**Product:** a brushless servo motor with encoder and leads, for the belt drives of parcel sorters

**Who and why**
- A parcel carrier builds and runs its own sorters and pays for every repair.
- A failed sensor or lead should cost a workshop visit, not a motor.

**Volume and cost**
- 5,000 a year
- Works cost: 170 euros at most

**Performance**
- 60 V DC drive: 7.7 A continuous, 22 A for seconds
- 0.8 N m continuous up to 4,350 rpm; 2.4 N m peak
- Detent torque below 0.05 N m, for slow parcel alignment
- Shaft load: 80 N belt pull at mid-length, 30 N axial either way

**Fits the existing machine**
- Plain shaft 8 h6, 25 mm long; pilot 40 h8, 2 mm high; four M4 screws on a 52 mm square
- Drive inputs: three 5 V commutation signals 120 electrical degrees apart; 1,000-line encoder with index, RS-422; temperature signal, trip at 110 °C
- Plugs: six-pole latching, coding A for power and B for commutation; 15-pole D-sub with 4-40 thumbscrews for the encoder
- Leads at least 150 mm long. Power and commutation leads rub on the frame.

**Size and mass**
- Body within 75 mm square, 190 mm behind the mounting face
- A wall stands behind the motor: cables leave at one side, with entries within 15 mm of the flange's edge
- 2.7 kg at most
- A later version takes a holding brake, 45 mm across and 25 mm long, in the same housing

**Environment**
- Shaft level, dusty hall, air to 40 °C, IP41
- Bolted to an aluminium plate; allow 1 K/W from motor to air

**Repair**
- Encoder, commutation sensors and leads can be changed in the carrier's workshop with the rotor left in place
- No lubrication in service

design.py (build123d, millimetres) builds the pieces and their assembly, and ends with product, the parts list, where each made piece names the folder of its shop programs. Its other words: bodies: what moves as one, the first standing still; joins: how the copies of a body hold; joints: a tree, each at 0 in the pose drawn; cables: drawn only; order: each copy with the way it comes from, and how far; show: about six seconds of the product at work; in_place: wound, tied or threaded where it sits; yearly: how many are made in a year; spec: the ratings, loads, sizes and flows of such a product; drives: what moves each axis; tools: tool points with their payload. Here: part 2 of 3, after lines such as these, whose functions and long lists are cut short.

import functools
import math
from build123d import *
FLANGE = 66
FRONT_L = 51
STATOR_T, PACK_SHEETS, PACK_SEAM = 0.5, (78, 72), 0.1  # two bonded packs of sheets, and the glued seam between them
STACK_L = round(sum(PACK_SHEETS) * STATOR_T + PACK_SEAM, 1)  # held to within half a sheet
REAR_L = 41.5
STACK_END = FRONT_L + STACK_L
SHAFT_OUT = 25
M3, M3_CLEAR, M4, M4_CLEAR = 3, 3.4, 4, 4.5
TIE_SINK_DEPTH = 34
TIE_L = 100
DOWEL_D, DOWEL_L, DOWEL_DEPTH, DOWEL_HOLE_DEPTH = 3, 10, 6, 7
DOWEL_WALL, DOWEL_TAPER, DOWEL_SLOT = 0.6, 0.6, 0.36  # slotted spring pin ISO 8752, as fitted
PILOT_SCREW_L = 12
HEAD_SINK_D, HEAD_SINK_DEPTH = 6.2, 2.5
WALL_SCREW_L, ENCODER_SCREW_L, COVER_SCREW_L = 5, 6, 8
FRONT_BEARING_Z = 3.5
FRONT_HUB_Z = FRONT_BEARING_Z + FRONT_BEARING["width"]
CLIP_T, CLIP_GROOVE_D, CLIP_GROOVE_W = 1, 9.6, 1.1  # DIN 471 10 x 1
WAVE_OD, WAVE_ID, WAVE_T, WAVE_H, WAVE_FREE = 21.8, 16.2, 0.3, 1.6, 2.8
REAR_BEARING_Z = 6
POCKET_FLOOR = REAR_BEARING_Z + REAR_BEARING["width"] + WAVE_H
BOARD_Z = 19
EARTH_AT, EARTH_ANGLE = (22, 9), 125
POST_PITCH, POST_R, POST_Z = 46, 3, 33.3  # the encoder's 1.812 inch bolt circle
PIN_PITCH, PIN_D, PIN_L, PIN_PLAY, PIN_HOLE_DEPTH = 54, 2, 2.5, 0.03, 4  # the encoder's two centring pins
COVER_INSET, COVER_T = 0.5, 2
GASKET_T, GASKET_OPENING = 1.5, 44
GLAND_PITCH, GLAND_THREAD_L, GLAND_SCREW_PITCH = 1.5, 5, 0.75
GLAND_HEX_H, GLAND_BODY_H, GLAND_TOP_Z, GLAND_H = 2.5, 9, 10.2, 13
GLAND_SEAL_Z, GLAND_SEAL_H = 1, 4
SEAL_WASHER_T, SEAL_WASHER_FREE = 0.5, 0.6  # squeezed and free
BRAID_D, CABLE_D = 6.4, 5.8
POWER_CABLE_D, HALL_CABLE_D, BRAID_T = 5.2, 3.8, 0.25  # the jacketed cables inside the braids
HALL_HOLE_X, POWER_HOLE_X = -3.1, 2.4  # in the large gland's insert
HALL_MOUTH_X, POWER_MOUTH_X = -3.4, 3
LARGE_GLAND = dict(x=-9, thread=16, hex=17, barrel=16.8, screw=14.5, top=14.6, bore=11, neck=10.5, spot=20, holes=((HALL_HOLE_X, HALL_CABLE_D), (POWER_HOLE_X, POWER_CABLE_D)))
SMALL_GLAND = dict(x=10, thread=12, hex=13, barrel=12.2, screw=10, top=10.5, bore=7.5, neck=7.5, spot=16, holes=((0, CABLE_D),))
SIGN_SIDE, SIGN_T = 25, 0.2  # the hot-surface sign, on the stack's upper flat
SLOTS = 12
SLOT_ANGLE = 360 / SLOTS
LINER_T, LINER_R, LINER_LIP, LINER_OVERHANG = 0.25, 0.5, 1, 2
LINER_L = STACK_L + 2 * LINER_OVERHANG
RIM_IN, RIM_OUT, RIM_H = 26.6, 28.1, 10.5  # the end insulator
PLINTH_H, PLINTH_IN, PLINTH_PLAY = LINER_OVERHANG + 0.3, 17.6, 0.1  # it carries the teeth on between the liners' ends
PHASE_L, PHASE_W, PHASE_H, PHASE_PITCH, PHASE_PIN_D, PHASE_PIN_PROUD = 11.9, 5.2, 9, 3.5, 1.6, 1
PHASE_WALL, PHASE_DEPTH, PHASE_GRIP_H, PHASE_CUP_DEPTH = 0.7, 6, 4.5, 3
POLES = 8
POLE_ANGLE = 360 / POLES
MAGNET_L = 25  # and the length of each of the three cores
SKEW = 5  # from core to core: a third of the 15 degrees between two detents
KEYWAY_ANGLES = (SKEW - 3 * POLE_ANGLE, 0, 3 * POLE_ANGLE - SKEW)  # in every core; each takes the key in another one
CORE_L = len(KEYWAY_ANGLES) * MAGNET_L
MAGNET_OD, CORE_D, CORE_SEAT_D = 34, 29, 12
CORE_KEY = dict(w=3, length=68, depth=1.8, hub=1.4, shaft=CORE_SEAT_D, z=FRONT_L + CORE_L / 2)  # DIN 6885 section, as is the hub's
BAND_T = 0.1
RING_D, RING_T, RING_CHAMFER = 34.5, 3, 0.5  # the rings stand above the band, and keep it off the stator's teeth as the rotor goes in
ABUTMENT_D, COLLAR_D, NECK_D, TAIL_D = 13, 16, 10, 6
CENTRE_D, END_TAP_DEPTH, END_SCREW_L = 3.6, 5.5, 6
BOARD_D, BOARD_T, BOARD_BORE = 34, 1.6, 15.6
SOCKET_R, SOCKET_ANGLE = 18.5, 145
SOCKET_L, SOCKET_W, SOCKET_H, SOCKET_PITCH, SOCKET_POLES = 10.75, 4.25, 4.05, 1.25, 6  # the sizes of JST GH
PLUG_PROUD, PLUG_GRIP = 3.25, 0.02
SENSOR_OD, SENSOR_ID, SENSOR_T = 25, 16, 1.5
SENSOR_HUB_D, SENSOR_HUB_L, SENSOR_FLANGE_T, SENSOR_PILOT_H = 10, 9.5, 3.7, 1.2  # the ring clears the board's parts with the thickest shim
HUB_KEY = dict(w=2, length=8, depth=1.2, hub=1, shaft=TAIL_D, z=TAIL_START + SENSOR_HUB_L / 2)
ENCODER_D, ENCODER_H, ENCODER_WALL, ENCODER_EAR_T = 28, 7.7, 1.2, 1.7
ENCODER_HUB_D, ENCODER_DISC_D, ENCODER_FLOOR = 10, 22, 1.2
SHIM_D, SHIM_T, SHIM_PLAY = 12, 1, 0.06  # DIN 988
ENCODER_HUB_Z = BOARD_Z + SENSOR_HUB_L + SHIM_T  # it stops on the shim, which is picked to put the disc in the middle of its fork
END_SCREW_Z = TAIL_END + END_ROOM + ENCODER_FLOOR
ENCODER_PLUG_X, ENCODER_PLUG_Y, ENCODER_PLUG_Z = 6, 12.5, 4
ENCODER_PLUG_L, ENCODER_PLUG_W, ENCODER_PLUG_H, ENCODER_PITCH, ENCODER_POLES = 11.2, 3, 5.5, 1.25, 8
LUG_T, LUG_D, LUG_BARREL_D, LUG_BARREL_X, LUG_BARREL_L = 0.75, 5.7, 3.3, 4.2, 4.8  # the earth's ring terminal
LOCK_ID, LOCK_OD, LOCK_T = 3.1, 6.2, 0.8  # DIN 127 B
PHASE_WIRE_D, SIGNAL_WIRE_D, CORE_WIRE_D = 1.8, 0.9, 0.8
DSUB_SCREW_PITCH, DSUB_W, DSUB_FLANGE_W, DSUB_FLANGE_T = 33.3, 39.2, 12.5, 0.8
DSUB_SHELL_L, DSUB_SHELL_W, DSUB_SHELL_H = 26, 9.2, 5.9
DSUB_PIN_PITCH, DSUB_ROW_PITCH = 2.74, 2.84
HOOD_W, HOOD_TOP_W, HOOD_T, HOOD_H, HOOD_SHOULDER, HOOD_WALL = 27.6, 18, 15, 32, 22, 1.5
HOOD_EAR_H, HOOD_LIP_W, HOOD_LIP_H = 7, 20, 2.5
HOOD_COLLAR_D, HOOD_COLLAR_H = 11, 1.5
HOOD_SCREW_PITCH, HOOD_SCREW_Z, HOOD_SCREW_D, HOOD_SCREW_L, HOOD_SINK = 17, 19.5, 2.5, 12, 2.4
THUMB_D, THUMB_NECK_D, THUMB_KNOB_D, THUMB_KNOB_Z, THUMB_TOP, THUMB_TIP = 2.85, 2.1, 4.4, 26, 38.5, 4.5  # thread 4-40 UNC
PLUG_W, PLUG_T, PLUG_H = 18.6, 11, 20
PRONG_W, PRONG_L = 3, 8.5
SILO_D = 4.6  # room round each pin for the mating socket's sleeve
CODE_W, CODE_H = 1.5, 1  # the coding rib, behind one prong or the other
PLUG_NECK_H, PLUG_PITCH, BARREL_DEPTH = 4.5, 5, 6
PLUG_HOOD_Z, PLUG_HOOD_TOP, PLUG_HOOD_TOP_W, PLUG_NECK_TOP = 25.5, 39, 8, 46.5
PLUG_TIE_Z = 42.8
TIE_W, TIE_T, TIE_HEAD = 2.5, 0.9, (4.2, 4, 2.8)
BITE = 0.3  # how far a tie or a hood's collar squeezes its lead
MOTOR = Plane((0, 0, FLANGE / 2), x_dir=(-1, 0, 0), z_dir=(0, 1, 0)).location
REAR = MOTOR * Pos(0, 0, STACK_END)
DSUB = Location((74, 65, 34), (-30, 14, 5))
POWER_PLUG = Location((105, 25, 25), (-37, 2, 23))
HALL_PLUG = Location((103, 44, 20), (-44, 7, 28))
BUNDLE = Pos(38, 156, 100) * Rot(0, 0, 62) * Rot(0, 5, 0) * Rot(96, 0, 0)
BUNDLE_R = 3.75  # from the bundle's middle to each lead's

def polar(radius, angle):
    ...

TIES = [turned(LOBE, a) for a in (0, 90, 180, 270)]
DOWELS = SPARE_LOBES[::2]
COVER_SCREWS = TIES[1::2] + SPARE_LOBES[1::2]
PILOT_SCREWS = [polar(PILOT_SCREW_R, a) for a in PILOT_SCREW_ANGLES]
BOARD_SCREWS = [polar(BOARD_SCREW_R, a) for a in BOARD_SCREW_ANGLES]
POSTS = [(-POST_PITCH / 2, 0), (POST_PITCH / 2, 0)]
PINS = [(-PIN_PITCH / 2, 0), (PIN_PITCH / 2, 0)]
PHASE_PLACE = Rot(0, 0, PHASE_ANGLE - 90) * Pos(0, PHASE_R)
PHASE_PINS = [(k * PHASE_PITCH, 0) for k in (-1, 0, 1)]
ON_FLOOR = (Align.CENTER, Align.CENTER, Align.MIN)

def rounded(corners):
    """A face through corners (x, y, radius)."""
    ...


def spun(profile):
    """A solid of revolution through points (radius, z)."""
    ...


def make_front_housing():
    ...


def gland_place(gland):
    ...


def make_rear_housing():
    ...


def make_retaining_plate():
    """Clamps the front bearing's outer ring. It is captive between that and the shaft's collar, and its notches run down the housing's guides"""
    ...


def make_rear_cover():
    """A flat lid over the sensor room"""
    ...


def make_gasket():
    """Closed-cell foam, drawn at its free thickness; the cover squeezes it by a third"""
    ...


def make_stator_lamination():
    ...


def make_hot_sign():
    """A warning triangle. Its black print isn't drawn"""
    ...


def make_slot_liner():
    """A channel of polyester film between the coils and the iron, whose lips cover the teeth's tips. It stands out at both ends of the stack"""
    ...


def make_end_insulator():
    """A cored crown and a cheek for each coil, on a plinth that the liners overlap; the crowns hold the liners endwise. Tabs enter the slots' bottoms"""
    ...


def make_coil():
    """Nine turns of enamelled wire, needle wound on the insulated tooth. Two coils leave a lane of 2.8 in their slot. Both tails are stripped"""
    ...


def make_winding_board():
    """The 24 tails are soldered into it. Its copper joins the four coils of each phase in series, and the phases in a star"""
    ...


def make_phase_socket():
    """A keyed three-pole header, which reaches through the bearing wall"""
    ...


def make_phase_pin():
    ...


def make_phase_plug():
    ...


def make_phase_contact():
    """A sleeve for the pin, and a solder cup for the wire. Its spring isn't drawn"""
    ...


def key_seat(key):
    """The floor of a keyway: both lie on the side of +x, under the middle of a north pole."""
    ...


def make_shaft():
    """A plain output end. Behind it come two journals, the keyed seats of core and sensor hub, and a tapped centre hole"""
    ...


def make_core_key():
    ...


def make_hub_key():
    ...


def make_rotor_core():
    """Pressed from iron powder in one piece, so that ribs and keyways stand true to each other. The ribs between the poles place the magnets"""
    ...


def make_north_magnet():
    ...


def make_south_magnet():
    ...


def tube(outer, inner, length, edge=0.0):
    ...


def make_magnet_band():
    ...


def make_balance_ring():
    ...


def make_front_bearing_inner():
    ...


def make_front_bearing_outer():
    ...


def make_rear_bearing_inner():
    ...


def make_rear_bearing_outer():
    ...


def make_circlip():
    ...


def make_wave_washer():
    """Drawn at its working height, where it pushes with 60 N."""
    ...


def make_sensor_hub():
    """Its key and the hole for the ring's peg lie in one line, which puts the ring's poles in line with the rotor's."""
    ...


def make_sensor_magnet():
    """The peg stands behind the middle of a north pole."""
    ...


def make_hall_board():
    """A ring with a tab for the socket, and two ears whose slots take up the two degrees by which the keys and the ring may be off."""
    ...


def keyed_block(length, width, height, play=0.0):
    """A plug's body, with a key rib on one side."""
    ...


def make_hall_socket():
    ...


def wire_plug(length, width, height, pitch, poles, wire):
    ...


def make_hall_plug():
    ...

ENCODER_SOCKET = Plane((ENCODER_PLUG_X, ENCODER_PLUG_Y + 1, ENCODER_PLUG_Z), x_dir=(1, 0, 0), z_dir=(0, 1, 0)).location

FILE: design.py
def make_encoder_body():
    """The kit encoder's case, with its two ears, the pins that centre it, its reading fork and its socket."""
    with BuildPart() as body:
        with BuildSketch():
            SlotOverall(PIN_PITCH + PIN_D + 1.4, 2 * POST_R + 1)
            with Locations(*POSTS):
                Circle(M3_CLEAR / 2, mode=Mode.SUBTRACT)
        extrude(amount=ENCODER_EAR_T)
        with Locations(*PINS):
            Cylinder((PIN_D - PIN_PLAY) / 2, PIN_L, align=(Align.CENTER, Align.CENTER, Align.MAX))
        chamfer(body.edges().group_by(Axis.Z)[0], 0.3)
        Cylinder(ENCODER_D / 2, ENCODER_H, align=ON_FLOOR)
        with Locations((ENCODER_PLUG_X, 0, ENCODER_PLUG_Z)):
            Box(ENCODER_PLUG_L + 2, ENCODER_PLUG_Y + 4.5, ENCODER_PLUG_W + 2, align=(Align.CENTER, Align.MIN, Align.CENTER))
        add(ENCODER_SOCKET * keyed_block(ENCODER_PLUG_L, ENCODER_PLUG_W, ENCODER_PLUG_H, -PLUG_GRIP), mode=Mode.SUBTRACT)
        with Locations((0, 0, ENCODER_WALL)):
            Cylinder(ENCODER_D / 2 - ENCODER_WALL, ENCODER_H - 2 * ENCODER_WALL, align=ON_FLOOR, mode=Mode.SUBTRACT)
            with Locations((0, ENCODER_D / 2 - 3.5)):
                Box(8, 5, ENCODER_H - 2 * ENCODER_WALL, align=ON_FLOOR)
        with Locations((0, 0, ENCODER_H / 2)):
            Cylinder(ENCODER_DISC_D / 2 + 0.5, 1.2, mode=Mode.SUBTRACT)
        Hole(ENCODER_HUB_D / 2 + 0.5)
    return body.part


def make_encoder_shim():
    """Takes up the scatter of stack, housings and shaft. It is drawn at its nominal thickness."""
    return tube(SHIM_D, TAIL_D + SHIM_PLAY, SHIM_T)


def make_encoder_disc():
    """The 1000-line disc on its blind hub. The screw in the shaft's end draws it, the shim and the sensor hub against the shoulder."""
    bore, hub, disc, top = TAIL_D / 2 + 0.005, ENCODER_HUB_D / 2, POST_Z - ENCODER_HUB_Z + ENCODER_H / 2, END_SCREW_Z - ENCODER_HUB_Z
    with BuildPart() as wheel:
        add(spun([(bore, 0.3), (bore + 0.3, 0), (hub, 0), (hub, disc - 0.2), (ENCODER_DISC_D / 2, disc - 0.2), (ENCODER_DISC_D / 2, disc + 0.2), (hub, disc + 0.2), (hub, top),
                  (M3_CLEAR / 2, top), (M3_CLEAR / 2, top - ENCODER_FLOOR), (bore, top - ENCODER_FLOOR)]))
    return wheel.part


def make_encoder_plug():
    return wire_plug(ENCODER_PLUG_L, ENCODER_PLUG_W, ENCODER_PLUG_H, ENCODER_PITCH, ENCODER_POLES, CORE_WIRE_D)


def make_earth_terminal():
    with BuildPart() as terminal:
        with BuildSketch():
            Circle(LUG_D / 2)
            Rectangle(LUG_BARREL_X + 0.6, 0.85 * LUG_BARREL_D, align=(Align.MIN, Align.CENTER))
            Circle(1.6, mode=Mode.SUBTRACT)
        extrude(amount=LUG_T)
        with BuildSketch(Plane.YZ.offset(LUG_BARREL_X)):
            with Locations((0, LUG_BARREL_D / 2)):
                Circle(LUG_BARREL_D / 2)
                Circle(LUG_BARREL_D / 2 - LUG_T, mode=Mode.SUBTRACT)
        extrude(amount=LUG_BARREL_L)
    return terminal.part


# ================================================================ Glands: a barrel on a hexagon, with a pressure screw over a rubber insert
def hexagon(flats, z, height):
    """A hexagon with turned-off corners."""
    corner = flats / math.sqrt(3)
    with BuildPart() as nut:
        with BuildSketch(Plane.XY.offset(z)):
            RegularPolygon(flats / 2, 6, major_radius=False)
        extrude(amount=height)
        add(spun([(0, z), (corner, z), (corner, z + height - 0.3 * (corner - flats / 2) - 0.1), (flats / 2 - 0.2, z + height), (0, z + height)]), mode=Mode.INTERSECT)
    return nut.part


def gland_body(gland):
    with BuildPart() as body:
        add(hexagon(gland["hex"], 0, GLAND_HEX_H))
        add(spun([(0, -GLAND_THREAD_L), (gland["thread"] / 2 - 0.6, -GLAND_THREAD_L), (gland["thread"] / 2, 0.6 - GLAND_THREAD_L), (gland["thread"] / 2, 0), (gland["barrel"] / 2, 0),
                  (gland["barrel"] / 2, GLAND_BODY_H - 0.3), (gland["barrel"] / 2 - 0.3, GLAND_BODY_H), (0, GLAND_BODY_H)]))
        with Locations((0, 0, GLAND_BODY_H)):
            CounterBoreHole(gland["neck"] / 2, gland["screw"] / 2, GLAND_BODY_H - GLAND_SEAL_Z)
    return body.part


def gland_insert(gland):
    """Drawn as it sits on the cables' jackets; the pressure screw has 1.2 of travel left."""
    with BuildPart() as insert:
        with BuildSketch(Plane.XY.offset(GLAND_SEAL_Z)):
            Circle(gland["screw"] / 2)
            for x, d in gland["holes"]:
                with Locations((x, 0)):
                    Circle(d / 2, mode=Mode.SUBTRACT)
        extrude(amount=GLAND_SEAL_H)
    return insert.part


def gland_screw(gland):
    bore, flare = gland["bore"] / 2, gland["top"] / 2 - 0.4
    with BuildPart() as screw:
        add(Rot(0, 0, 20) * hexagon(gland["top"], GLAND_TOP_Z, GLAND_H - GLAND_TOP_Z))
        with Locations((0, 0, GLAND_SEAL_Z + GLAND_SEAL_H)):
            Cylinder(gland["screw"] / 2, GLAND_TOP_Z - GLAND_SEAL_Z - GLAND_SEAL_H, align=ON_FLOOR)
        add(spun([(0, 0), (bore, 0), (bore, GLAND_TOP_Z), (flare, GLAND_H), (0, GLAND_H)]), mode=Mode.SUBTRACT)
    return screw.part


def gland_washer(gland):
    with BuildPart() as washer:
        add(Pos(0, 0, -SEAL_WASHER_FREE) * tube(gland["thread"] + 2.4, gland["thread"], SEAL_WASHER_FREE))
    return washer.part


def make_large_gland_body():
    return gland_body(LARGE_GLAND)


def make_large_gland_insert():
    return gland_insert(LARGE_GLAND)


def make_large_gland_screw():
    return gland_screw(LARGE_GLAND)


def make_large_gland_washer():
    return gland_washer(LARGE_GLAND)


def make_small_gland_body():
    return gland_body(SMALL_GLAND)


def make_small_gland_insert():
    return gland_insert(SMALL_GLAND)


def make_small_gland_screw():
    return gland_screw(SMALL_GLAND)


def make_small_gland_washer():
    return gland_washer(SMALL_GLAND)


# ================================================================ Plugs: z runs from the mating end up to the lead, the front faces -y
def hood_outline(inset=0.0):
    half = [(HOOD_W / 2 - inset, -inset, 0), (HOOD_W / 2 - inset, HOOD_SHOULDER - inset / 3, 2), (HOOD_TOP_W / 2 - inset / 2, HOOD_H - inset, 1)]
    return Plane.XZ * rounded(half + [(-x, z, r) for x, z, r in reversed(half)])


def make_dsub_hood():
    """One of two like halves: a screw's head lies in one recess, a nut in the other."""
    face = Plane.XZ.offset(HOOD_T / 2)
    screws = [(side * HOOD_SCREW_PITCH / 2, HOOD_SCREW_Z) for side in (-1, 1)]
    with BuildPart() as hood:
        extrude(hood_outline(), amount=HOOD_T / 2, dir=(0, -1, 0))
        fillet([e for e in hood.faces().sort_by(Axis.Y)[0].edges() if e.center().Z > 1], 1)
        with BuildSketch():  # the ears for the thumbscrews
            RectangleRounded(DSUB_W, DSUB_FLANGE_W, 2)
        extrude(amount=HOOD_EAR_H)
        with Locations((0, 0, HOOD_H)):
            Cylinder(HOOD_COLLAR_D / 2, HOOD_COLLAR_H, align=ON_FLOOR)
        with BuildSketch(Plane.YZ):  # the lip that hooks over the connector's flange
            inner, low = -DSUB_FLANGE_W / 2, -DSUB_FLANGE_T
            Polygon((-HOOD_T / 2, 0), (-HOOD_T / 2, -HOOD_LIP_H), (inner + 1.2, -HOOD_LIP_H), (inner + 1.2, low), (inner, low), (inner, 0), align=None)
        extrude(amount=HOOD_LIP_W / 2, both=True)
        extrude(hood_outline(HOOD_WALL), amount=HOOD_T / 2 - HOOD_WALL, dir=(0, -1, 0), mode=Mode.SUBTRACT)
        with BuildSketch(Plane.XZ):
            with Locations(*screws):
                Circle(3.5)
        extrude(amount=HOOD_T / 2 - 1)
        with BuildSketch(face):  # grip ribs
            with Locations((0, HOOD_SCREW_Z + 2.5)):
                with GridLocations(0, 1.5, 1, 5):
                    Rectangle(8, 0.6)
        extrude(amount=0.3)
        with BuildSketch(face):
            with Locations(screws[0]):
                RegularPolygon(2.55, 6, major_radius=False)
            with Locations(screws[1]):
                Circle(2.7)
        extrude(amount=-HOOD_SINK, mode=Mode.SUBTRACT)
        with Locations(face):
            with Locations(*screws):
                Hole(HOOD_SCREW_D / 2 + 0.1)
        with GridLocations(DSUB_SCREW_PITCH, 0, 2, 1):
            Hole(THUMB_NECK_D / 2 + 0.1)
        with Locations((0, 0, HOOD_H + HOOD_COLLAR_H)):
            CounterSinkHole(CABLE_D / 2 - BITE, HOOD_COLLAR_D / 2 - 1.2, 2 * HOOD_WALL + 1, 90)
        split(bisect_by=Plane.XZ, keep=Keep.TOP)
    return hood.part


def d_shape(inset):
    long, wide = DSUB_SHELL_L / 2 - inset, DSUB_SHELL_W / 2 - inset
    lean = wide * math.tan(math.radians(10))
    return rounded([(x, y, 2.8 - inset) for x, y in ((long + lean / 2, -wide), (long - 1.5 * lean, wide), (1.5 * lean - long, wide), (-long - lean / 2, -wide))])


def make_dsub_shell():
    with BuildPart() as shell:
        with BuildSketch():
            RectangleRounded(DSUB_W, DSUB_FLANGE_W, 1)
            with GridLocations(DSUB_SCREW_PITCH, 0, 2, 1):
                Circle(THUMB_D / 2 + 0.1, mode=Mode.SUBTRACT)
        extrude(amount=-DSUB_FLANGE_T)
        extrude(d_shape(0), amount=DSUB_FLANGE_T + DSUB_SHELL_H, dir=(0, 0, -1))
        extrude(d_shape(0.4), amount=DSUB_FLANGE_T + DSUB_SHELL_H, dir=(0, 0, -1), mode=Mode.SUBTRACT)
    return shell.part


def make_dsub_insert():
    """The insulator with its fifteen pins and solder cups."""
    with BuildPart() as insert:
        extrude(d_shape(0.4), amount=DSUB_FLANGE_T, dir=(0, 0, -1))
        extrude(d_shape(1.2), amount=3, dir=(0, 0, 1))
        for side, count in ((-1, 8), (1, 7)):
            with Locations((0, side * DSUB_ROW_PITCH / 2, -DSUB_SHELL_H)):
                with GridLocations(DSUB_PIN_PITCH, 0, count, 1):
                    Cylinder(0.5, 2 * DSUB_SHELL_H, align=ON_FLOOR)
    return insert.part


def make_thumbscrew():
    """Captive by its neck. The knob's diamond knurl is drawn as flutes"""
    knob, tip, neck, stem = THUMB_KNOB_D / 2, THUMB_D / 2, THUMB_NECK_D / 2, 1.5
    with BuildPart() as screw:
        add(spun([(0, -THUMB_TIP), (tip - 0.3, -THUMB_TIP), (tip, 0.3 - THUMB_TIP), (tip, 0), (neck, 0), (neck, HOOD_EAR_H), (stem + 0.3, HOOD_EAR_H), (stem + 0.3, HOOD_EAR_H + 1),
                  (stem, HOOD_EAR_H + 1.5), (stem, THUMB_KNOB_Z - 1), (knob, THUMB_KNOB_Z), (knob, THUMB_TOP - 0.4), (knob - 0.4, THUMB_TOP), (0, THUMB_TOP)]))
        with BuildSketch(Plane.XY.offset(THUMB_KNOB_Z - 1)):
            with PolarLocations(knob + 0.44, 12):
                Circle(0.55)
        extrude(amount=THUMB_TOP, mode=Mode.SUBTRACT)
        with Locations((0, 0, THUMB_TOP)):
            Box(THUMB_KNOB_D, 0.7, 2, mode=Mode.SUBTRACT)
    return screw.part


def contact_places():
    return GridLocations(PLUG_PITCH, PLUG_PITCH, 3, 2)


def plug_body(code):
    """Two guide prongs, fluted round the pins, and a rocking latch in a recess of the front. The rib on one prong keeps it out of the other plug's socket."""
    front = Plane.XZ.offset(PLUG_T / 2)
    with BuildPart() as body:
        Box(PLUG_W, PLUG_T, PLUG_H, align=ON_FLOOR)
        chamfer(body.edges().filter_by(Axis.Z), 0.3)
        with BuildSketch():
            with GridLocations(PLUG_W - PRONG_W - 0.8, 0, 2, 1):
                Rectangle(PRONG_W, PLUG_T - 1)
            with contact_places():
                Circle(SILO_D / 2, mode=Mode.SUBTRACT)
        extrude(amount=-PRONG_L)
        with Locations((code * (PLUG_W - PRONG_W - 0.8) / 2, (PLUG_T - 1) / 2, -PRONG_L)):
            Box(CODE_W, CODE_H, PRONG_L + 3, align=(Align.CENTER, Align.MIN, Align.MIN))
        with BuildSketch(Plane.XY.offset(PLUG_H)):
            Rectangle(PLUG_W - 1, PLUG_T - 1)
            with GridLocations(PLUG_W - 3.4, PLUG_T - 1.6, 2, 2):  # seats of the hood's hooks
                Rectangle(3.4, 1.6, mode=Mode.SUBTRACT)
        extrude(amount=PLUG_NECK_H)
        with BuildSketch(front):
            with Locations((0, 9.2)):
                Rectangle(7.6, 14)
            with Locations((-4.9, 17.3), (4.9, 17.3)):  # windows over the contact clips
                SlotOverall(1.9, 1.1, rotation=90)
        extrude(amount=-1.2, mode=Mode.SUBTRACT)
        with BuildSketch(Plane.YZ):  # the latch's thumb pad, on its root
            y = -PLUG_T / 2
            Polygon((y + 1.2, 5), (y + 1.2, 6.5), (y, 7), (y, 13), (y - 1.8, 13), (y - 1.8, 11), (y - 1.5, 10.8), (y - 1.5, 8.4), (y - 1.2, 8.2), (y - 1.2, 5), align=None)
        extrude(amount=3.3, both=True)
        with BuildSketch(Plane.YZ):  # its arm and hook
            Polygon((y - 1.2, 5), (y - 1.2, -PRONG_L), (y - 0.4, -PRONG_L), (y + 1.2, 2.5 - PRONG_L), (y - 0.1, 2.5 - PRONG_L), (y - 0.1, 5), align=None)
        extrude(amount=1.5, both=True)
        with Locations((0, 0, PLUG_H + PLUG_NECK_H)):
            with contact_places():
                CounterBoreHole(0.8, 1.3, 12)
    return body.part


def make_plug_body():
    return plug_body(-1)


def make_signal_plug_body():
    return plug_body(1)


def crimp_contact(wire):
    return spun([(0, -7), (0.5, -7), (0.8, -6.4), (0.8, PLUG_H + PLUG_NECK_H - 12), (1.3, PLUG_H + PLUG_NECK_H - 12), (1.3, PLUG_H), (wire / 2, PLUG_H),
                 (wire / 2, PLUG_H - BARREL_DEPTH), (0, PLUG_H - BARREL_DEPTH)])


def make_plug_contact():
    return crimp_contact(PHASE_WIRE_D)


def make_signal_contact():
    return crimp_contact(SIGNAL_WIRE_D)


def plug_hood(jacket):
    """A tapered shell on four hooks, with a raised panel, and a neck with lugs for the tie, which draws its two jaws onto braid and jacket."""
    with BuildPart() as hood:
        for inset, mode in ((0, Mode.ADD), (0.9, Mode.SUBTRACT)):
            with BuildSketch(Plane.XY.offset(PLUG_HOOD_Z)):
                RectangleRounded(PLUG_W - 0.6 - 2 * inset, PLUG_T - 1 - 2 * inset, 1.2 - inset)
            with BuildSketch(Plane.XY.offset(PLUG_HOOD_TOP)):
                RectangleRounded(PLUG_HOOD_TOP_W - 2 * inset, PLUG_HOOD_TOP_W - 2 * inset, 1.2 - inset)
            loft(mode=mode)
        for side in (-1, 1):
            for z, width, y in ((PLUG_HOOD_Z, 14.5, PLUG_T / 2 - 1), (PLUG_HOOD_TOP - 0.5, 3, PLUG_HOOD_TOP_W / 2 - 0.4)):
                with BuildSketch(Plane.XY.offset(z)):
                    with Locations((0, side * (y + 0.7))):
                        Rectangle(width, 1.4)
            loft()
        with BuildSketch(Plane.XY.offset(PLUG_H + 0.3)):
            with GridLocations(PLUG_W - 3.6, PLUG_T - 1.9, 2, 2):
                Rectangle(3, 1.3)
        extrude(amount=PLUG_HOOD_Z - PLUG_H)
        with BuildSketch(Plane.XY.offset(PLUG_HOOD_TOP)):
            Circle(PLUG_HOOD_TOP_W / 2 - 0.2)
            Rectangle(2 * PLUG_W, 3.4, mode=Mode.INTERSECT)
        extrude(amount=PLUG_NECK_TOP - PLUG_HOOD_TOP)
        with Locations((0, 0, PLUG_HOOD_TOP + 0.8), (0, 0, PLUG_NECK_TOP - 0.6)):
            Box(PLUG_HOOD_TOP_W + 2.4, 3.4, 1.2)
        with Locations((0, 0, PLUG_NECK_TOP)):
            Hole(jacket / 2 + BRAID_T - BITE, PLUG_NECK_TOP - PLUG_HOOD_TOP)
    return hood.part


def make_plug_hood():
    return plug_hood(POWER_CABLE_D)


def make_signal_plug_hood():
    return plug_hood(HALL_CABLE_D)


def cable_tie(loop, reach):
    """A tie drawn round the loop, its head at that distance along x."""
    with BuildPart() as tie:
        with BuildSketch():
            offset(loop, TIE_T)
            add(loop, mode=Mode.SUBTRACT)
        extrude(amount=TIE_W / 2, both=True)
        with BuildSketch():
            with Locations((reach + TIE_T / 2, 0)):
                RectangleRounded(TIE_HEAD[2], TIE_HEAD[0], 0.6, align=(Align.MIN, Align.CENTER))
        extrude(amount=TIE_HEAD[1] / 2, both=True)
    return tie.part


def make_plug_tie():
    reach = PLUG_HOOD_TOP_W / 2 - 0.2
    return cable_tie(Circle(reach), reach)


def make_bundle_tie():
    r = BRAID_D / 2 - BITE
    return cable_tie(rounded([(*polar(BUNDLE_R + 2 * r, a), r) for a in (0, 120, 240)]), BUNDLE_R + r)


# ================================================================ Standard fasteners
def shank(d, length):
    return [(0, -length), (0.38 * d, -length), (d / 2, 0.12 * d - length), (d / 2, 0)]


def pan_screw(d, length):
    """ISO 7045, with its cross recess."""
    head, high = {2.5: (5, 2.1), 3: (5.6, 2.4)}[d]
    with BuildPart() as screw:
        add(spun([*shank(d, length), (head / 2, 0), (head / 2, high), (0, high)]))
        fillet(screw.edges().group_by(Axis.Z)[-1], high / 2)
        with BuildSketch(Plane.XY.offset(high)):
            Rectangle(d, 0.22 * d)
            Rectangle(0.22 * d, d)
        extrude(amount=-0.55 * high, mode=Mode.SUBTRACT)
    return screw.part


def make_pilot_screw():
    return pan_screw(M3, PILOT_SCREW_L)


def make_wall_screw():
    return pan_screw(M3, WALL_SCREW_L)


def make_encoder_screw():
    return pan_screw(M3, ENCODER_SCREW_L)


def make_end_screw():
    return pan_screw(M3, END_SCREW_L)


def make_cover_screw():
    return pan_screw(M3, COVER_SCREW_L)


def make_hood_screw():
    return pan_screw(HOOD_SCREW_D, HOOD_SCREW_L)


def make_hood_nut():
    with BuildPart() as nut:
        add(hexagon(5, 0, 2))
        Hole(HOOD_SCREW_D / 2)
    return nut.part


def keyed_screw(profile, top, key, depth):
    with BuildPart() as screw:
        add(spun(profile))
        with BuildSketch(Plane.XY.offset(top)):
            RegularPolygon(key / 2, 6, major_radius=False)
        extrude(amount=-depth, mode=Mode.SUBTRACT)
    return screw.part


def make_tie_screw():
    return keyed_screw([*shank(M4, TIE_L), (3.5, 0), (3.5, 3.6), (3.15, M4), (0, M4)], M4, 3, 2.2)


def make_lock_washer():
    """Drawn flat, as the screw presses it."""
    with BuildPart() as washer:
        add(tube(LOCK_OD, LOCK_ID, LOCK_T))
        Box(LOCK_OD, 0.3, 2 * LOCK_T, align=(Align.MAX, Align.CENTER, Align.CENTER), mode=Mode.SUBTRACT)
    return washer.part


def make_dowel():
    """It springs out against the housing's reamed hole and the stack's punched one, and so centres them without play."""
    with BuildPart() as dowel:
        Cylinder(DOWEL_D / 2, DOWEL_L, align=ON_FLOOR)
        chamfer(dowel.edges().filter_by(GeomType.CIRCLE), DOWEL_TAPER, DOWEL_WALL / 2)
        Cylinder(DOWEL_D / 2 - DOWEL_WALL, DOWEL_L, align=ON_FLOOR, mode=Mode.SUBTRACT)
        Box(DOWEL_SLOT, DOWEL_D, DOWEL_L, align=(Align.CENTER, Align.MAX, Align.MIN), mode=Mode.SUBTRACT)
    return dowel.part


# ================================================================ Assembly
STACK = MOTOR * Pos(0, 0, FRONT_L)
SIGN = STACK * Plane((0, FLANGE / 2, STACK_L / 2), x_dir=(1, 0, 0), z_dir=(0, 1, 0)).location
FLIP = Rot(180, 0, 0)
HALL_SOCKET = REAR * Rot(0, 0, SOCKET_ANGLE) * Pos(SOCKET_R, 0, BOARD_Z + BOARD_T) * Rot(0, 0, 90)
SENSOR = REAR * Pos(0, 0, BOARD_Z)
ENCODER = REAR * Pos(0, 0, POST_Z)
EARTH = REAR * Pos(*EARTH_AT, BOARD_Z) * Rot(0, 0, EARTH_ANGLE)
LARGE, SMALL = [REAR * gland_place(gland) * Pos(0, 0, SEAL_WASHER_T) for gland in (LARGE_GLAND, SMALL_GLAND)]
PHASE_SOCKET = REAR * Pos(0, 0, RIM_H + BOARD_T) * PHASE_PLACE
PHASE_PLUG = PHASE_SOCKET * Pos(0, 0, PHASE_H - PHASE_DEPTH)
STATOR_LEVELS = [k * STATOR_T + PACK_SEAM * (k >= PACK_SHEETS[0]) for k in range(sum(PACK_SHEETS))]
CORE_PLACES = [STACK * Pos(0, 0, row * MAGNET_L) * Rot(0, 0, -keyway) for row, keyway in enumerate(KEYWAY_ANGLES)]
# Like poles lie behind each other, at -5, 0 and +5 degrees; north and south take turns round the rotor
NORTH_POLES, SOUTH_POLES = [[STACK * Pos(0, 0, row * MAGNET_L) * Rot(0, 0, (row - 1) * SKEW + k * POLE_ANGLE) for row in range(len(CORE_PLACES)) for k in range(first, POLES, 2)]
                            for first in (0, 1)]
POWER_CAVITIES = [(-1, -1), (0, -1), (1, -1), (0, 1)]  # U, V, W and earth, by column and row
SIGNAL_CAVITIES = [(column, row) for row in (1, -1) for column in (-1, 0, 1)]  # 5 V, ground, three Hall signals and the temperature
HOOD_SCREWS = [DSUB * Rot(0, 0, a) * Pos(HOOD_SCREW_PITCH / 2, HOOD_SINK - HOOD_T / 2, HOOD_SCREW_Z) * Rot(90, 0, 0) for a in (0, 180)]

if __name__ == "__main__":
    stator_sheet, rotor_core, liner, insulator, coil = make_stator_lamination(), make_rotor_core(), make_slot_liner(), make_end_insulator(), make_coil()
    north, south, ring, dowel, wall_screw = make_north_magnet(), make_south_magnet(), make_balance_ring(), make_dowel(), make_wall_screw()
    tie_screw, pilot_screw, cover_screw, encoder_screw = make_tie_screw(), make_pilot_screw(), make_cover_screw(), make_encoder_screw()
    hood, thumbscrew, hood_screw, hood_nut = make_dsub_hood(), make_thumbscrew(), make_hood_screw(), make_hood_nut()
    contact, signal_contact, plug_tie = make_plug_contact(), make_signal_contact(), make_plug_tie()
    phase_pin, phase_contact = make_phase_pin(), make_phase_contact()
    assembly = Compound(children=[
        MOTOR * make_front_housing(),  # Front housing-1
        REAR * make_rear_housing(),  # Rear housing-1
        *[STACK * Pos(0, 0, z) * stator_sheet for z in STATOR_LEVELS],  # Stator lamination
        *[STACK * Pos(0, 0, -LINER_OVERHANG) * Rot(0, 0, (k + 0.5) * SLOT_ANGLE) * liner for k in range(SLOTS)],  # Slot liner
        *[place * insulator for place in (STACK * FLIP, REAR)],  # End insulator
        *[STACK * Pos(0, 0, -PLINTH_H) * Rot(0, 0, k * SLOT_ANGLE) * coil for k in range(SLOTS)],  # Coil
        REAR * Pos(0, 0, RIM_H) * make_winding_board(),  # Winding board-1
        PHASE_SOCKET * make_phase_socket(),  # Phase socket-1
        *[PHASE_SOCKET * Pos(*at) * phase_pin for at in PHASE_PINS],  # Phase pin
        PHASE_PLUG * make_phase_plug(),  # Phase plug-1
        *[PHASE_PLUG * Pos(*at) * phase_contact for at in PHASE_PINS],  # Phase contact
        *[MOTOR * Pos(*at, z) * dowel for z in (FRONT_L - DOWEL_DEPTH, STACK_END + DOWEL_DEPTH - DOWEL_L) for at in DOWELS],  # Dowel
        *[MOTOR * Pos(*at, TIE_SINK_DEPTH) * FLIP * tie_screw for at in TIES],  # Tie screw
        MOTOR * make_shaft(),  # Shaft-1
        MOTOR * key_seat(CORE_KEY) * make_core_key(),  # Core key-1
        MOTOR * key_seat(HUB_KEY) * make_hub_key(),  # Hub key-1
        *[place * rotor_core for place in CORE_PLACES],  # Rotor core
        *[place * north for place in NORTH_POLES],  # North magnet
        *[place * south for place in SOUTH_POLES],  # South magnet
        STACK * make_magnet_band(),  # Magnet band-1
        *[STACK * Pos(0, 0, z) * ring for z in (-RING_T, CORE_L)],  # Balance ring
        MOTOR * Pos(0, 0, FRONT_BEARING_Z) * make_front_bearing_inner(),  # Front bearing inner-1
        MOTOR * Pos(0, 0, FRONT_BEARING_Z) * make_front_bearing_outer(),  # Front bearing outer-1
        MOTOR * Pos(0, 0, FRONT_BEARING_Z - CLIP_T) * make_circlip(),  # Circlip-1
        MOTOR * Pos(0, 0, FRONT_HUB_Z) * make_retaining_plate(),  # Retaining plate-1
        *[MOTOR * Pos(*at, HEAD_SINK_DEPTH) * FLIP * pilot_screw for at in PILOT_SCREWS],  # Pilot screw
        REAR * Pos(0, 0, REAR_BEARING_Z) * make_rear_bearing_inner(),  # Rear bearing inner-1
        REAR * Pos(0, 0, REAR_BEARING_Z) * make_rear_bearing_outer(),  # Rear bearing outer-1
        REAR * Pos(0, 0, POCKET_FLOOR - WAVE_H) * make_wave_washer(),  # Wave washer-1
        REAR * Pos(0, 0, BOARD_Z) * make_hall_board(),  # Hall board-1
        HALL_SOCKET * make_hall_socket(),  # Hall socket-1
        HALL_SOCKET * Pos(0, 0, 1) * make_hall_plug(),  # Hall plug-1
        *[REAR * Pos(*at, BOARD_Z + BOARD_T) * wall_screw for at in BOARD_SCREWS],  # Board screw
        SENSOR * make_sensor_hub(),  # Sensor hub-1
        SENSOR * Pos(0, 0, SENSOR_HUB_L - SENSOR_FLANGE_T - SENSOR_T) * make_sensor_magnet(),  # Sensor magnet-1
        SENSOR * Pos(0, 0, SENSOR_HUB_L) * make_encoder_shim(),  # Encoder shim-1
        ENCODER * make_encoder_body(),  # Encoder body-1
        REAR * Pos(0, 0, ENCODER_HUB_Z) * make_encoder_disc(),  # Encoder disc-1
        REAR * Pos(0, 0, END_SCREW_Z) * make_end_screw(),  # End screw-1
        ENCODER * ENCODER_SOCKET * make_encoder_plug(),  # Encoder plug-1
        *[ENCODER * Pos(*at, ENCODER_EAR_T) * encoder_screw for at in POSTS],  # Encoder screw
        EARTH * make_earth_terminal(),  # Earth terminal-1
        EARTH * Pos(0, 0, LUG_T) * make_lock_washer(),  # Lock washer-1
        EARTH * Pos(0, 0, LUG_T + LOCK_T) * wall_screw,  # Earth screw-1
        REAR * Pos(0, 0, REAR_L - GASKET_T) * make_gasket(),  # Gasket-1
        REAR * Pos(0, 0, REAR_L) * make_rear_cover(),  # Rear cover-1
        *[REAR * Pos(*at, REAR_L + COVER_T) * cover_screw for at in COVER_SCREWS],  # Cover screw
        LARGE * make_large_gland_body(),  # Large gland body-1
        LARGE * make_large_gland_insert(),  # Large gland insert-1
        LARGE * make_large_gland_screw(),  # Large gland screw-1
        LARGE * make_large_gland_washer(),  # Large gland washer-1

        SMALL * make_small_gland_body(),  # Small gland body-1
        SMALL * make_small_gland_insert(),  # Small gland insert-1
        SMALL * make_small_gland_screw(),  # Small gland screw-1
        SMALL * make_small_gland_washer(),  # Small gland washer-1
        *[DSUB * Rot(0, 0, a) * hood for a in (0, 180)],  # Dsub hood
        DSUB * make_dsub_shell(),  # Dsub shell-1
        DSUB * make_dsub_insert(),  # Dsub insert-1
        *[DSUB * Pos(side * DSUB_SCREW_PITCH / 2, 0) * thumbscrew for side in (-1, 1)],  # Thumbscrew
        *[place * hood_screw for place in HOOD_SCREWS],  # Hood screw
        *[place * Pos(0, 0, 2 * HOOD_SINK - HOOD_T) * FLIP * hood_nut for place in HOOD_SCREWS],  # Hood nut
        POWER_PLUG * make_plug_body(),  # Plug body-1
        POWER_PLUG * make_plug_hood(),  # Plug hood-1
        *[POWER_PLUG * Pos(column * PLUG_PITCH, row * PLUG_PITCH / 2) * contact for column, row in POWER_CAVITIES],  # Plug contact
        HALL_PLUG * make_signal_plug_body(),  # Signal plug body-1
        HALL_PLUG * make_signal_plug_hood(),  # Signal plug hood-1
        *[HALL_PLUG * Pos(column * PLUG_PITCH, row * PLUG_PITCH / 2) * signal_contact for column, row in SIGNAL_CAVITIES],  # Signal contact
        *[place * Pos(0, 0, PLUG_TIE_Z) * Rot(0, 0, a) * plug_tie for place, a in ((POWER_PLUG, 240), (HALL_PLUG, 235))],  # Plug tie
        BUNDLE * make_bundle_tie(),  # Bundle tie-1
        SIGN * make_hot_sign(),  # Hot sign-1
    ])


# ================================================================ Cables
def at(place, *point):
    return (place * Pos(*point)).position


def way(place, *direction):
    return at(place, *direction) - place.position


def cable(d, finish, *stations):
    """A cable on the frame through stations: each a point and a direction, or a point alone, which it passes smoothly."""
    points = [s if isinstance(s, Vector) else s[0] for s in stations]
    through = []
    for k, (station, p) in enumerate(zip(stations, points)):
        if isinstance(station, Vector):
            before, after = p - points[k - 1], points[k + 1] - p
            station = (p, before.normalized() * after.length + after.normalized() * before.length)
        through.append(["frame", [round(v, 2) for v in p], [round(v, 3) for v in station[1].normalized()]])
    return {"d": d, "finish": finish, "through": through}


def along(place, point, direction=(0, 0, -1)):
    return at(place, *point), way(place, *direction)


def route(gland, hole, mouth, out, corner, down, plug, *levels):
    """A lead's stations: from its gland's insert, through its corner of the bundle's tie, down into its plug."""
    return [*[along(gland, (hole, 0, z), UP) for z in (GLAND_SEAL_Z - 1, GLAND_SEAL_Z + GLAND_SEAL_H)], along(gland, (mouth, 0, GLAND_H), UP), *map(Vector, out),
            along(BUNDLE, (*polar(BUNDLE_R, corner), 0), UP), *map(Vector, down), *[along(plug, (0, 0, z)) for z in levels]]


def braid(stations, jacket):
    """The braid over a cable. It is bonded to the jacket in the gland's mouth, and narrows onto it in the plug's neck."""
    tight = jacket + 2 * BRAID_T
    return [cable(d, "black braided nylon", *part) for d, part in ((BRAID_D, stations[2:-2]), ((BRAID_D + tight) / 2, stations[-3:-1]), (tight, stations[-2:]))]


def core(d, finish, pin, sheath, gland, place, *onward):
    """A core from its pin in the plug, at its place inside the lead and through the gland, on to its terminal."""
    across, inside = way(gland, 1, 0, 0), []
    for _, point, heading in sheath["through"]:
        heading = Vector(heading)
        across = (across - heading * across.dot(heading)).normalized()
        inside.append((Vector(point) + across * place[0] + heading.cross(across) * place[1], -heading))
    return cable(d, finish, *pin, *inside[::-1], *onward)


def plug_pin(plug, column, row):
    return [along(plug, (column * PLUG_PITCH, row * PLUG_PITCH / 2, z), UP) for z in (PLUG_H - BARREL_DEPTH, PLUG_H + PLUG_NECK_H)]


def dsub_pin(x, y):
    return [along(DSUB, (x, y, DSUB_SHELL_H), UP), along(DSUB, (0.6 * x, 0.6 * y, HOOD_SCREW_Z), UP)]


UP = (0, 0, 1)
PHASE_COLOURS, EARTH_COLOUR = ("red plastic", "black plastic", "white plastic"), "#7aa81e plastic"
HALL_COLOURS = [f"{c} plastic" for c in ("red", "black", "yellow", "green", "blue", "white")]
CORE_COLOURS = [f"{c} plastic" for c in ("red", "black", "white", "brown", "green", "yellow", "grey", "blue")]
POWER_CORES = [(-0.95, -0.95), (0.95, -0.95), (-0.95, 0.95), (0.95, 0.95)]  # U, V, W and earth in their jacket
HALL_CORES = [polar(0.95, a) for a in (0, 300, 60, 240, 120, 180)]
ENCODER_CORES = [((k - 3.5) * 0.5, (-1) ** k * 0.5) for k in range(ENCODER_POLES)]
HALL_PINS = [(((SOCKET_POLES - 1) / 2 - k) * SOCKET_PITCH, 0) for k in range(SOCKET_POLES)]
ENCODER_PINS = [((k - (ENCODER_POLES - 1) / 2) * ENCODER_PITCH, 0) for k in range(ENCODER_POLES)]
DSUB_PINS = [((k - 3) * DSUB_PIN_PITCH / 2, (-1) ** (k + 1) * DSUB_ROW_PITCH / 2) for k in range(ENCODER_POLES)]
HALL_PLUG_TOP = SOCKET_H + PLUG_PROUD
NECK_LEVELS = (PLUG_NECK_TOP + 4, PLUG_NECK_TOP + 1, PLUG_HOOD_TOP)
ENCODER_ROUTE = route(SMALL, 0, 0, [(-3, 157, 92), (15, 157, 101)], 120, [(57, 142, 97), (71, 127, 90), (81, 104, 81)], DSUB, HOOD_H + 3, HOOD_H - 2)
POWER_ROUTE = route(LARGE, POWER_HOLE_X, POWER_MOUTH_X, [(14, 156, 93), (22, 157, 97)], 240, [(54, 137, 93), (73, 112, 89), (91, 82, 81), (101, 65, 78)], POWER_PLUG, *NECK_LEVELS)
HALL_ROUTE = route(LARGE, HALL_HOLE_X, HALL_MOUTH_X, [(14, 159, 87), (21, 162, 95)], 0, [(59, 149, 95), (81, 128, 86), (97, 105, 76), (107, 86, 65)], HALL_PLUG, *NECK_LEVELS)
ENCODER_LEAD, POWER_LEAD, HALL_LEAD = LEADS = [cable(d, "black rubber", *stations) for d, stations in ((CABLE_D, ENCODER_ROUTE), (POWER_CABLE_D, POWER_ROUTE), (HALL_CABLE_D, HALL_ROUTE))]
BRAIDS = [*braid(POWER_ROUTE, POWER_CABLE_D), *braid(HALL_ROUTE, HALL_CABLE_D)]
PHASE_WAYS = [[(-6, 25, 33), (-3.5, 22.5, 32.5)], [(-5.5, 28.5, 32), (2.5, 21, 31)], [(-6.5, 22, 32), (4, 18.5, 32.5)]]  # in the sensor room, clear of the hub
EARTH_WAY = [(-5, 27.5, 30), (2.5, 23, 30), (11.5, 23, 25.5)]
POWER_WIRES = [
    *[core(PHASE_WIRE_D, colour, plug_pin(POWER_PLUG, *POWER_CAVITIES[k]), POWER_LEAD, LARGE, POWER_CORES[k], *[at(REAR, *p) for p in PHASE_WAYS[k]],
           *[along(PHASE_SOCKET, (*PHASE_PINS[k], PHASE_H + PHASE_GRIP_H - z)) for z in (0, PHASE_CUP_DEPTH)]) for k, colour in enumerate(PHASE_COLOURS)],
    core(PHASE_WIRE_D, EARTH_COLOUR, plug_pin(POWER_PLUG, *POWER_CAVITIES[3]), POWER_LEAD, LARGE, POWER_CORES[3], *[at(REAR, *p) for p in EARTH_WAY],
         *[along(EARTH, (x, 0, LUG_BARREL_D / 2), (-1, 0, 0)) for x in (LUG_BARREL_X + LUG_BARREL_L, LUG_BARREL_X)]),
]
HALL_WIRES = [core(SIGNAL_WIRE_D, colour, plug_pin(HALL_PLUG, *SIGNAL_CAVITIES[k]), HALL_LEAD, LARGE, HALL_CORES[k],
                   *[along(HALL_SOCKET, (*HALL_PINS[k], z)) for z in (HALL_PLUG_TOP, HALL_PLUG_TOP - 1)]) for k, colour in enumerate(HALL_COLOURS)]
ENCODER_WIRES = [core(CORE_WIRE_D, colour, dsub_pin(*DSUB_PINS[k]), ENCODER_LEAD, SMALL, ENCODER_CORES[k], along(SMALL, (*ENCODER_CORES[k], -GLAND_THREAD_L)),
                      *[along(ENCODER * ENCODER_SOCKET, (*ENCODER_PINS[k], z)) for z in (ENCODER_PLUG_H, ENCODER_PLUG_H - 1)]) for k, colour in enumerate(CORE_COLOURS)]


def copies(name, count):
    return [f"{name}-{k + 1}" for k in range(count)]


def bought(name, material, finish, grams, **more):
    return {"bought": name, "material": material, "finish": finish, "grams": grams, **more}


def thread(male, d, pitch, start, end):
    return {"male": male, "d": d, "pitch": pitch, "from": list(start), "to": list(end)}


def gland_pieces(size, gland, grams):
    name = f"brass cable gland M{gland['thread']} x 1.5 with pressure screw, insert for {' and '.join(f'{d:g}' for _, d in gland['holes'])} mm"
    entry = thread(True, gland["thread"], GLAND_PITCH, (0, 0, 0), (0, 0, -GLAND_THREAD_L))
    inner, outer = [thread(male, gland["screw"], GLAND_SCREW_PITCH, (0, 0, start), (0, 0, end))
                    for male, start, end in ((False, GLAND_BODY_H, GLAND_SEAL_Z + GLAND_SEAL_H / 2), (True, GLAND_TOP_Z, GLAND_SEAL_Z + GLAND_SEAL_H))]
    return {f"{size} gland body": bought(name, "brass", "nickel-plated", grams, threads=[entry, inner]),
            f"{size} gland insert": bought(name, "rubber EPDM", "black rubber", 0.4),
            f"{size} gland screw": bought(name, "brass", "nickel-plated", 3, threads=[outer]),
            f"{size} gland washer": bought(name, "rubber EPDM", "black rubber", 0.05)}


ENCODER_NAME = "optical kit encoder 28 mm with centring pins, blind hub 6, 1000 lines, A B Z RS-422, 5 V, to 120 C"
DSUB_NAME = "D-sub plug 15-pole, solder cups, 5 A"
PLUG_NAME = "latching plug 6-pole with hood, coding A, four pins 25 A for AWG 16"
SIGNAL_PLUG_NAME = "latching plug 6-pole with hood, coding B, six pins for AWG 26"
MAGNET_NAME = f"arc magnet NdFeB N38SH {MAGNET_OD} x {CORE_D} x {MAGNET_L:g}, magnetised radially"
PHASE_RATING = "3-pole, keyed, pitch 3.5, 15 A, 30 A peak, to 120 C"
HEADER_NAME, PHASE_PLUG_NAME = f"board header, {PHASE_RATING}", f"wire plug with solder cups for AWG 16, {PHASE_RATING}"
STATOR_SHEETS, CORES = copies("Stator lamination", len(STATOR_LEVELS)), copies("Rotor core", len(CORE_PLACES))
NORTHS, SOUTHS, COILS, LINERS = copies("North magnet", len(NORTH_POLES)), copies("South magnet", len(SOUTH_POLES)), copies("Coil", SLOTS), copies("Slot liner", SLOTS)
FROM_FRONT, FROM_REAR, FROM_ABOVE = [0, -1, 0], [0, 1, 0], [0, 0, 1]


def put(names, side, travel):
    return {"put": [names] if isinstance(names, str) else names, "from": [round(v, 4) for v in side], "travel": travel}


def gland_parts(size):
    return [f"{size} gland {part}-1" for part in ("body", "insert", "screw", "washer")]


def stacked(sheets):
    return [{"put": sheets[:1]}, *[put(sheet, FROM_REAR, 2) for sheet in sheets[1:]]]


product = {
    "name": "Brushless servo motor BDM 774, 60 V 7.7 A 4350 rpm, with encoder and leads",
    "yearly": 5000,
    "pieces": {
        "Front housing": {"folder": "front_housing", "material": "aluminium A380", "finish": "aluminium"},
        "Rear housing": {"folder": "rear_housing", "material": "aluminium A380", "finish": "aluminium"},
        # The paint goes on once, on the outside of the bonded stack; it is listed with each sheet
        "Stator lamination": {"folder": "stator_lamination", "material": "electrical steel M400-50A", "finish": "black paint"},
        "Slot liner": {"folder": "slot_liner", "material": "PET", "finish": "white plastic"},
        "End insulator": {"folder": "end_insulator", "material": "PA6-GF30 V0", "finish": "black plastic"},
        # The wire is enamelled, and the wound stator is dipped in varnish and baked; neither coat is drawn
        "Coil": {"folder": "coil", "material": "copper", "finish": "copper"},
        "Winding board": {"folder": "winding_board", "material": "FR4", "finish": "green"},
        "Shaft": {"folder": "shaft", "material": "steel C45", "finish": "bright steel"},
        "Rotor core": {"folder": "rotor_core", "material": "sintered steel", "finish": "steel"},
        "Balance ring": {"folder": "balance_ring", "material": "brass C360", "finish": "brass"},
        "Retaining plate": {"folder": "retaining_plate", "material": "structural steel S355", "finish": "zinc steel"},
        "Sensor hub": {"folder": "sensor_hub", "material": "free-cutting steel 11SMnPb30", "finish": "blackened steel"},
        "Hall board": {"folder": "hall_board", "material": "FR4", "finish": "green"},
        "Gasket": {"folder": "gasket", "material": "foam", "finish": "light grey foam"},  # closed-cell EPDM
        "Rear cover": {"folder": "rear_cover", "material": "aluminium 5052-H32", "finish": "aluminium"},
        "North magnet": bought(f"{MAGNET_NAME}, north outside", "neodymium", "nickel", 4.1),
        "South magnet": bought(f"{MAGNET_NAME}, south outside", "neodymium", "nickel", 4.1),
        "Magnet band": bought(f"glass-fibre banding tape {BAND_T} mm, epoxy impregnated", "glass fibre and epoxy", "#c9c08e plastic", 1.5),
        "Core key": bought(f"key steel DIN 6880 {CORE_KEY['w']} x {CORE_KEY['w']}, cut to {CORE_KEY['length']} with round ends, steel C45", "steel C45", "bright steel", 4.7),
        "Hub key": bought(f"parallel key DIN6885 A {HUB_KEY['w']} x {HUB_KEY['w']} x {HUB_KEY['length']}, steel C45", "steel C45", "bright steel", 0.24),
        "Phase socket": bought(HEADER_NAME, "PA66", "yellow plastic", 0.5),
        "Phase pin": bought(HEADER_NAME, "brass", "gold", 0.17),
        "Phase plug": bought(PHASE_PLUG_NAME, "PA66", "yellow plastic", 0.4),
        "Phase contact": bought(PHASE_PLUG_NAME, "brass", "gold", 0.3),
        # Both bearings are ordered as 2RS with C3 play for the k5 journals, with ACM seals and polyurea grease, to 150 C
        "Front bearing inner": {"bought": "BEARING 6000"},
        "Front bearing outer": {"bought": "BEARING 6000"},
        "Rear bearing inner": {"bought": "BEARING 608"},
        "Rear bearing outer": {"bought": "BEARING 608"},
        "Circlip": bought("shaft circlip DIN 471 10 x 1, groove 9.6 x 1.1", "spring steel", "blackened spring steel", 0.43, flexible=True),
        "Wave washer": bought(f"wave spring washer for bearing 608, {WAVE_OD} x {WAVE_ID} x {WAVE_T}, free height {WAVE_FREE}, 60 N at {WAVE_H}", "spring steel", "bright steel", 0.28, flexible=True),
        "Dowel": bought(f"slotted spring pin ISO 8752 {DOWEL_D} x {DOWEL_L}, heavy duty, 6.32 kN", "spring steel", "oiled spring steel", 0.326, flexible=True),
        # Tie screws take 1.6 N m, pilot screws 0.8, the other M3 0.5; all but the earth's and the cover's are set with threadlocker.
        "Tie screw": {"bought": f"ISO4762 M4x{TIE_L}", "finish": "blackened steel"},
        "Pilot screw": {"bought": f"ISO7045 M3x{PILOT_SCREW_L}", "finish": "zinc steel"},
        "Board screw": {"bought": f"ISO7045 M3x{WALL_SCREW_L}"},
        "Encoder screw": {"bought": f"ISO7045 M3x{ENCODER_SCREW_L}"},
        "Earth screw": {"bought": f"ISO7045 M3x{WALL_SCREW_L}"},
        "Lock washer": bought(f"spring lock washer M3, DIN 127 B, {LOCK_ID} x {LOCK_OD} x {LOCK_T}", "spring steel", "zinc steel", 0.11),
        "Cover screw": {"bought": f"ISO7045 M3x{COVER_SCREW_L}", "finish": "zinc steel"},
        "End screw": {"bought": f"ISO7045 M3x{END_SCREW_L}"},
        "Sensor magnet": bought(f"bonded ferrite ring magnet {SENSOR_OD} x {SENSOR_ID} x {SENSOR_T}, {POLES} poles on its face, with index peg", "ferrite", "dark grey", 1.6),
        "Hall socket": bought("latching board header 6-pole, 1.25 pitch, to 125 C", "LCP", "white plastic", 0.2),
        "Hall plug": bought("latching wire plug 6-pole, 1.25 pitch, with contacts, to 125 C", "PA46", "white plastic", 0.2),
        "Encoder shim": bought(f"shim ring {TAIL_D} x {SHIM_D} x {SHIM_T}, steel, DIN 988", "steel strip, cold rolled", "steel", 0.666),
        "Encoder body": bought(ENCODER_NAME, "PPS-GF40", "black plastic", 8),
        "Encoder disc": bought(ENCODER_NAME, "aluminium", "aluminium", 2),
        "Encoder plug": bought("wire plug 8-pole, 1.25 pitch, with contacts, to 125 C", "PA46", "white plastic", 0.3),
        "Earth terminal": bought("bare crimp ring terminal M3, 0.5-1.5 mm2", "copper, tinned", "tin", 0.42),
        **gland_pieces("Large", LARGE_GLAND, 8.5),
        **gland_pieces("Small", SMALL_GLAND, 6.5),
        "Dsub hood": bought("D-sub hood half, 15-pole, metallised", "ABS", "chrome", 3.5),
        "Dsub shell": bought(DSUB_NAME, "steel", "tin", 3.5),
        "Dsub insert": bought(DSUB_NAME, "PBT with brass pins", "white plastic", 3),
        "Thumbscrew": bought("D-sub thumbscrew 4-40 UNC x 43, knurled", "steel", "nickel", 3),
        "Hood screw": {"bought": f"ISO7045 M{HOOD_SCREW_D}x{HOOD_SCREW_L}", "finish": "nickel"},
        "Hood nut": {"bought": f"ISO4032 M{HOOD_SCREW_D}", "finish": "nickel"},
        "Plug body": bought(PLUG_NAME, "PBT-GF30", "black plastic", 6),
        "Plug hood": bought(PLUG_NAME, "PBT-GF30", "black plastic", 1.5),
        "Plug contact": bought(PLUG_NAME, "brass", "gold", 0.6),
        "Signal plug body": bought(SIGNAL_PLUG_NAME, "PBT-GF30", "black plastic", 6),
        "Signal plug hood": bought(SIGNAL_PLUG_NAME, "PBT-GF30", "black plastic", 1.5),
        "Signal contact": bought(SIGNAL_PLUG_NAME, "brass", "gold", 0.6),
        "Plug tie": bought("cable tie 2.5 x 100, nylon, 80 N", "pa66", "black plastic", 0.15, flexible=True),
        "Bundle tie": bought("cable tie 2.5 x 100, nylon, 80 N", "pa66", "black plastic", 0.2, flexible=True),
        "Hot sign": bought(f"hot-surface sign ISO 7010 W017, self-adhesive polyester, side {SIGN_SIDE}, to 120 C", "PET", "yellow plastic", 0.07),
    },
    "bodies": {
        "frame": ["Front housing-1"],
        "rotor": ["Shaft-1", "Core key-1", "Hub key-1", *CORES, *NORTHS, *SOUTHS, "Magnet band-1", *copies("Balance ring", 2), "Front bearing inner-1", "Rear bearing inner-1",
                  "Circlip-1", "Sensor hub-1", "Sensor magnet-1", "Encoder shim-1", "Encoder disc-1", "End screw-1"],
    },
    "joins": [
        *[[a, b, "glue"] for a, b in zip(STATOR_SHEETS, STATOR_SHEETS[1:])],  # bonding varnish
        *[[coil, "End insulator-2", "linked"] for coil in COILS],  # each is wound over both insulators and its tooth
        *[[piece, "Winding board-1", "solder"] for piece in [*COILS, *copies("Phase pin", 3)]],
        *[[dowel, "Front housing-1" if k < 2 else "Rear housing-1", "press"] for k, dowel in enumerate(copies("Dowel", 4))],
        *[[piece, "Shaft-1", "press"] for piece in [*copies("Balance ring", 2), "Front bearing inner-1", "Rear bearing inner-1"]],
        *[[piece, "Shaft-1", "glue"] for piece in CORES],  # retaining compound takes up their play on seat and key
        *[[magnet, piece, "glue"] for magnets in (NORTHS, SOUTHS) for k, magnet in enumerate(magnets) for piece in (CORES[2 * k // POLES], "Magnet band-1")],  # epoxy
        *[[magnet, ring, "glue"] for magnets in (NORTHS, SOUTHS) for row, ring in ((magnets[:POLES // 2], "Balance ring-1"), (magnets[-POLES // 2:], "Balance ring-2")) for magnet in row],
        ["Sensor magnet-1", "Sensor hub-1", "glue"],
        ["Hall socket-1", "Hall board-1", "solder"],
        ["Hot sign-1", STATOR_SHEETS[len(STATOR_SHEETS) // 2], "glue"],  # its own adhesive
        # The three wire plugs are held by their contacts' friction and a latch or detent, and come out by hand
        ["Phase plug-1", "Phase socket-1", "press"],
        ["Hall plug-1", "Hall socket-1", "press"],
        ["Encoder plug-1", "Encoder body-1", "press"],
    ],
    "joints": [{"name": "shaft", "type": "hinge", "on": "frame", "moves": "rotor", "at": [0, 0, FLANGE / 2], "axis": [0, 1, 0]}],
    # 36 turns in series give 12.8 V between lines at 1000 rpm and 0.115 N m an ampere when warm; the stepped cores leave 0.02 N m of cogging.
    # At rated load it loses 32 W in the iron, 24 in the copper and 4 in the bearings: on a mounting plate, at 1 K/W in air of 40 C, the housing reaches 100 C.
    # Encoder, plugs, cables and gland seals bear 120 C or more, the liners 130, magnets and bearings 150.
    "drives": [{"joint": "shaft", "by": ["Coil-1", "North magnet-1"], "rated": 0.8, "peak": 2.4, "speed": 26100, "brake": False}],
    "tools": [{"on": "Shaft-1", "at": [0, -SHAFT_OUT / 2, FLANGE / 2], "payload_kg": 8}],
    # Supply rails, all from the external drive, which also holds the fuse, the overload trip and the stop circuit that cuts the phases:
    #   60 V DC, 7.7 A (22 A peak), three-phase bridge -> plug with coding A -> jacketed cable in braid, 3 x AWG 16, ETFE -> phase plug -> winding board -> coils -> star
    #   protective earth -> the same plug and cable, AWG 16 -> ring terminal on the rear housing
    #   5 V, 20 mA -> plug with coding B -> jacketed cable in braid, 6 x AWG 26, ETFE -> Hall board; its three signals go to the drive's commutation inputs,
    #       and its thermistor's to the drive's temperature input, which trips at 110 C
    #   5 V, 100 mA -> D-sub -> screened cable, 8 x AWG 28 -> encoder; A, B and index go to the drive's RS-422 inputs
    # There is no brake, fan or stop button on the motor.
    # Glands and plug necks grip the three jackets, not the cores. The encoder cable's screen ends on the D-sub's shell; it isn't drawn
    "cables": [*LEADS, *BRAIDS, *POWER_WIRES, *HALL_WIRES, *ENCODER_WIRES],
    "order": [
        {"group": "rear pack", "steps": stacked(STATOR_SHEETS[PACK_SHEETS[0]:])},
        {"group": "winding board", "steps": [{"put": ["Winding board-1"]}, put(["Phase socket-1", *copies("Phase pin", 3)], FROM_REAR, 5)]},
        {"group": "stator", "steps": [
            *stacked(STATOR_SHEETS[:PACK_SHEETS[0]]),
            put("@rear pack", FROM_REAR, 2),
            put(LINERS, FROM_REAR, LINER_L + 2),
            put("End insulator-1", FROM_FRONT, 6),
            put("End insulator-2", FROM_REAR, 6),
            {"put": COILS, "in_place": "wound"},
            put("@winding board", FROM_REAR, 6)]},
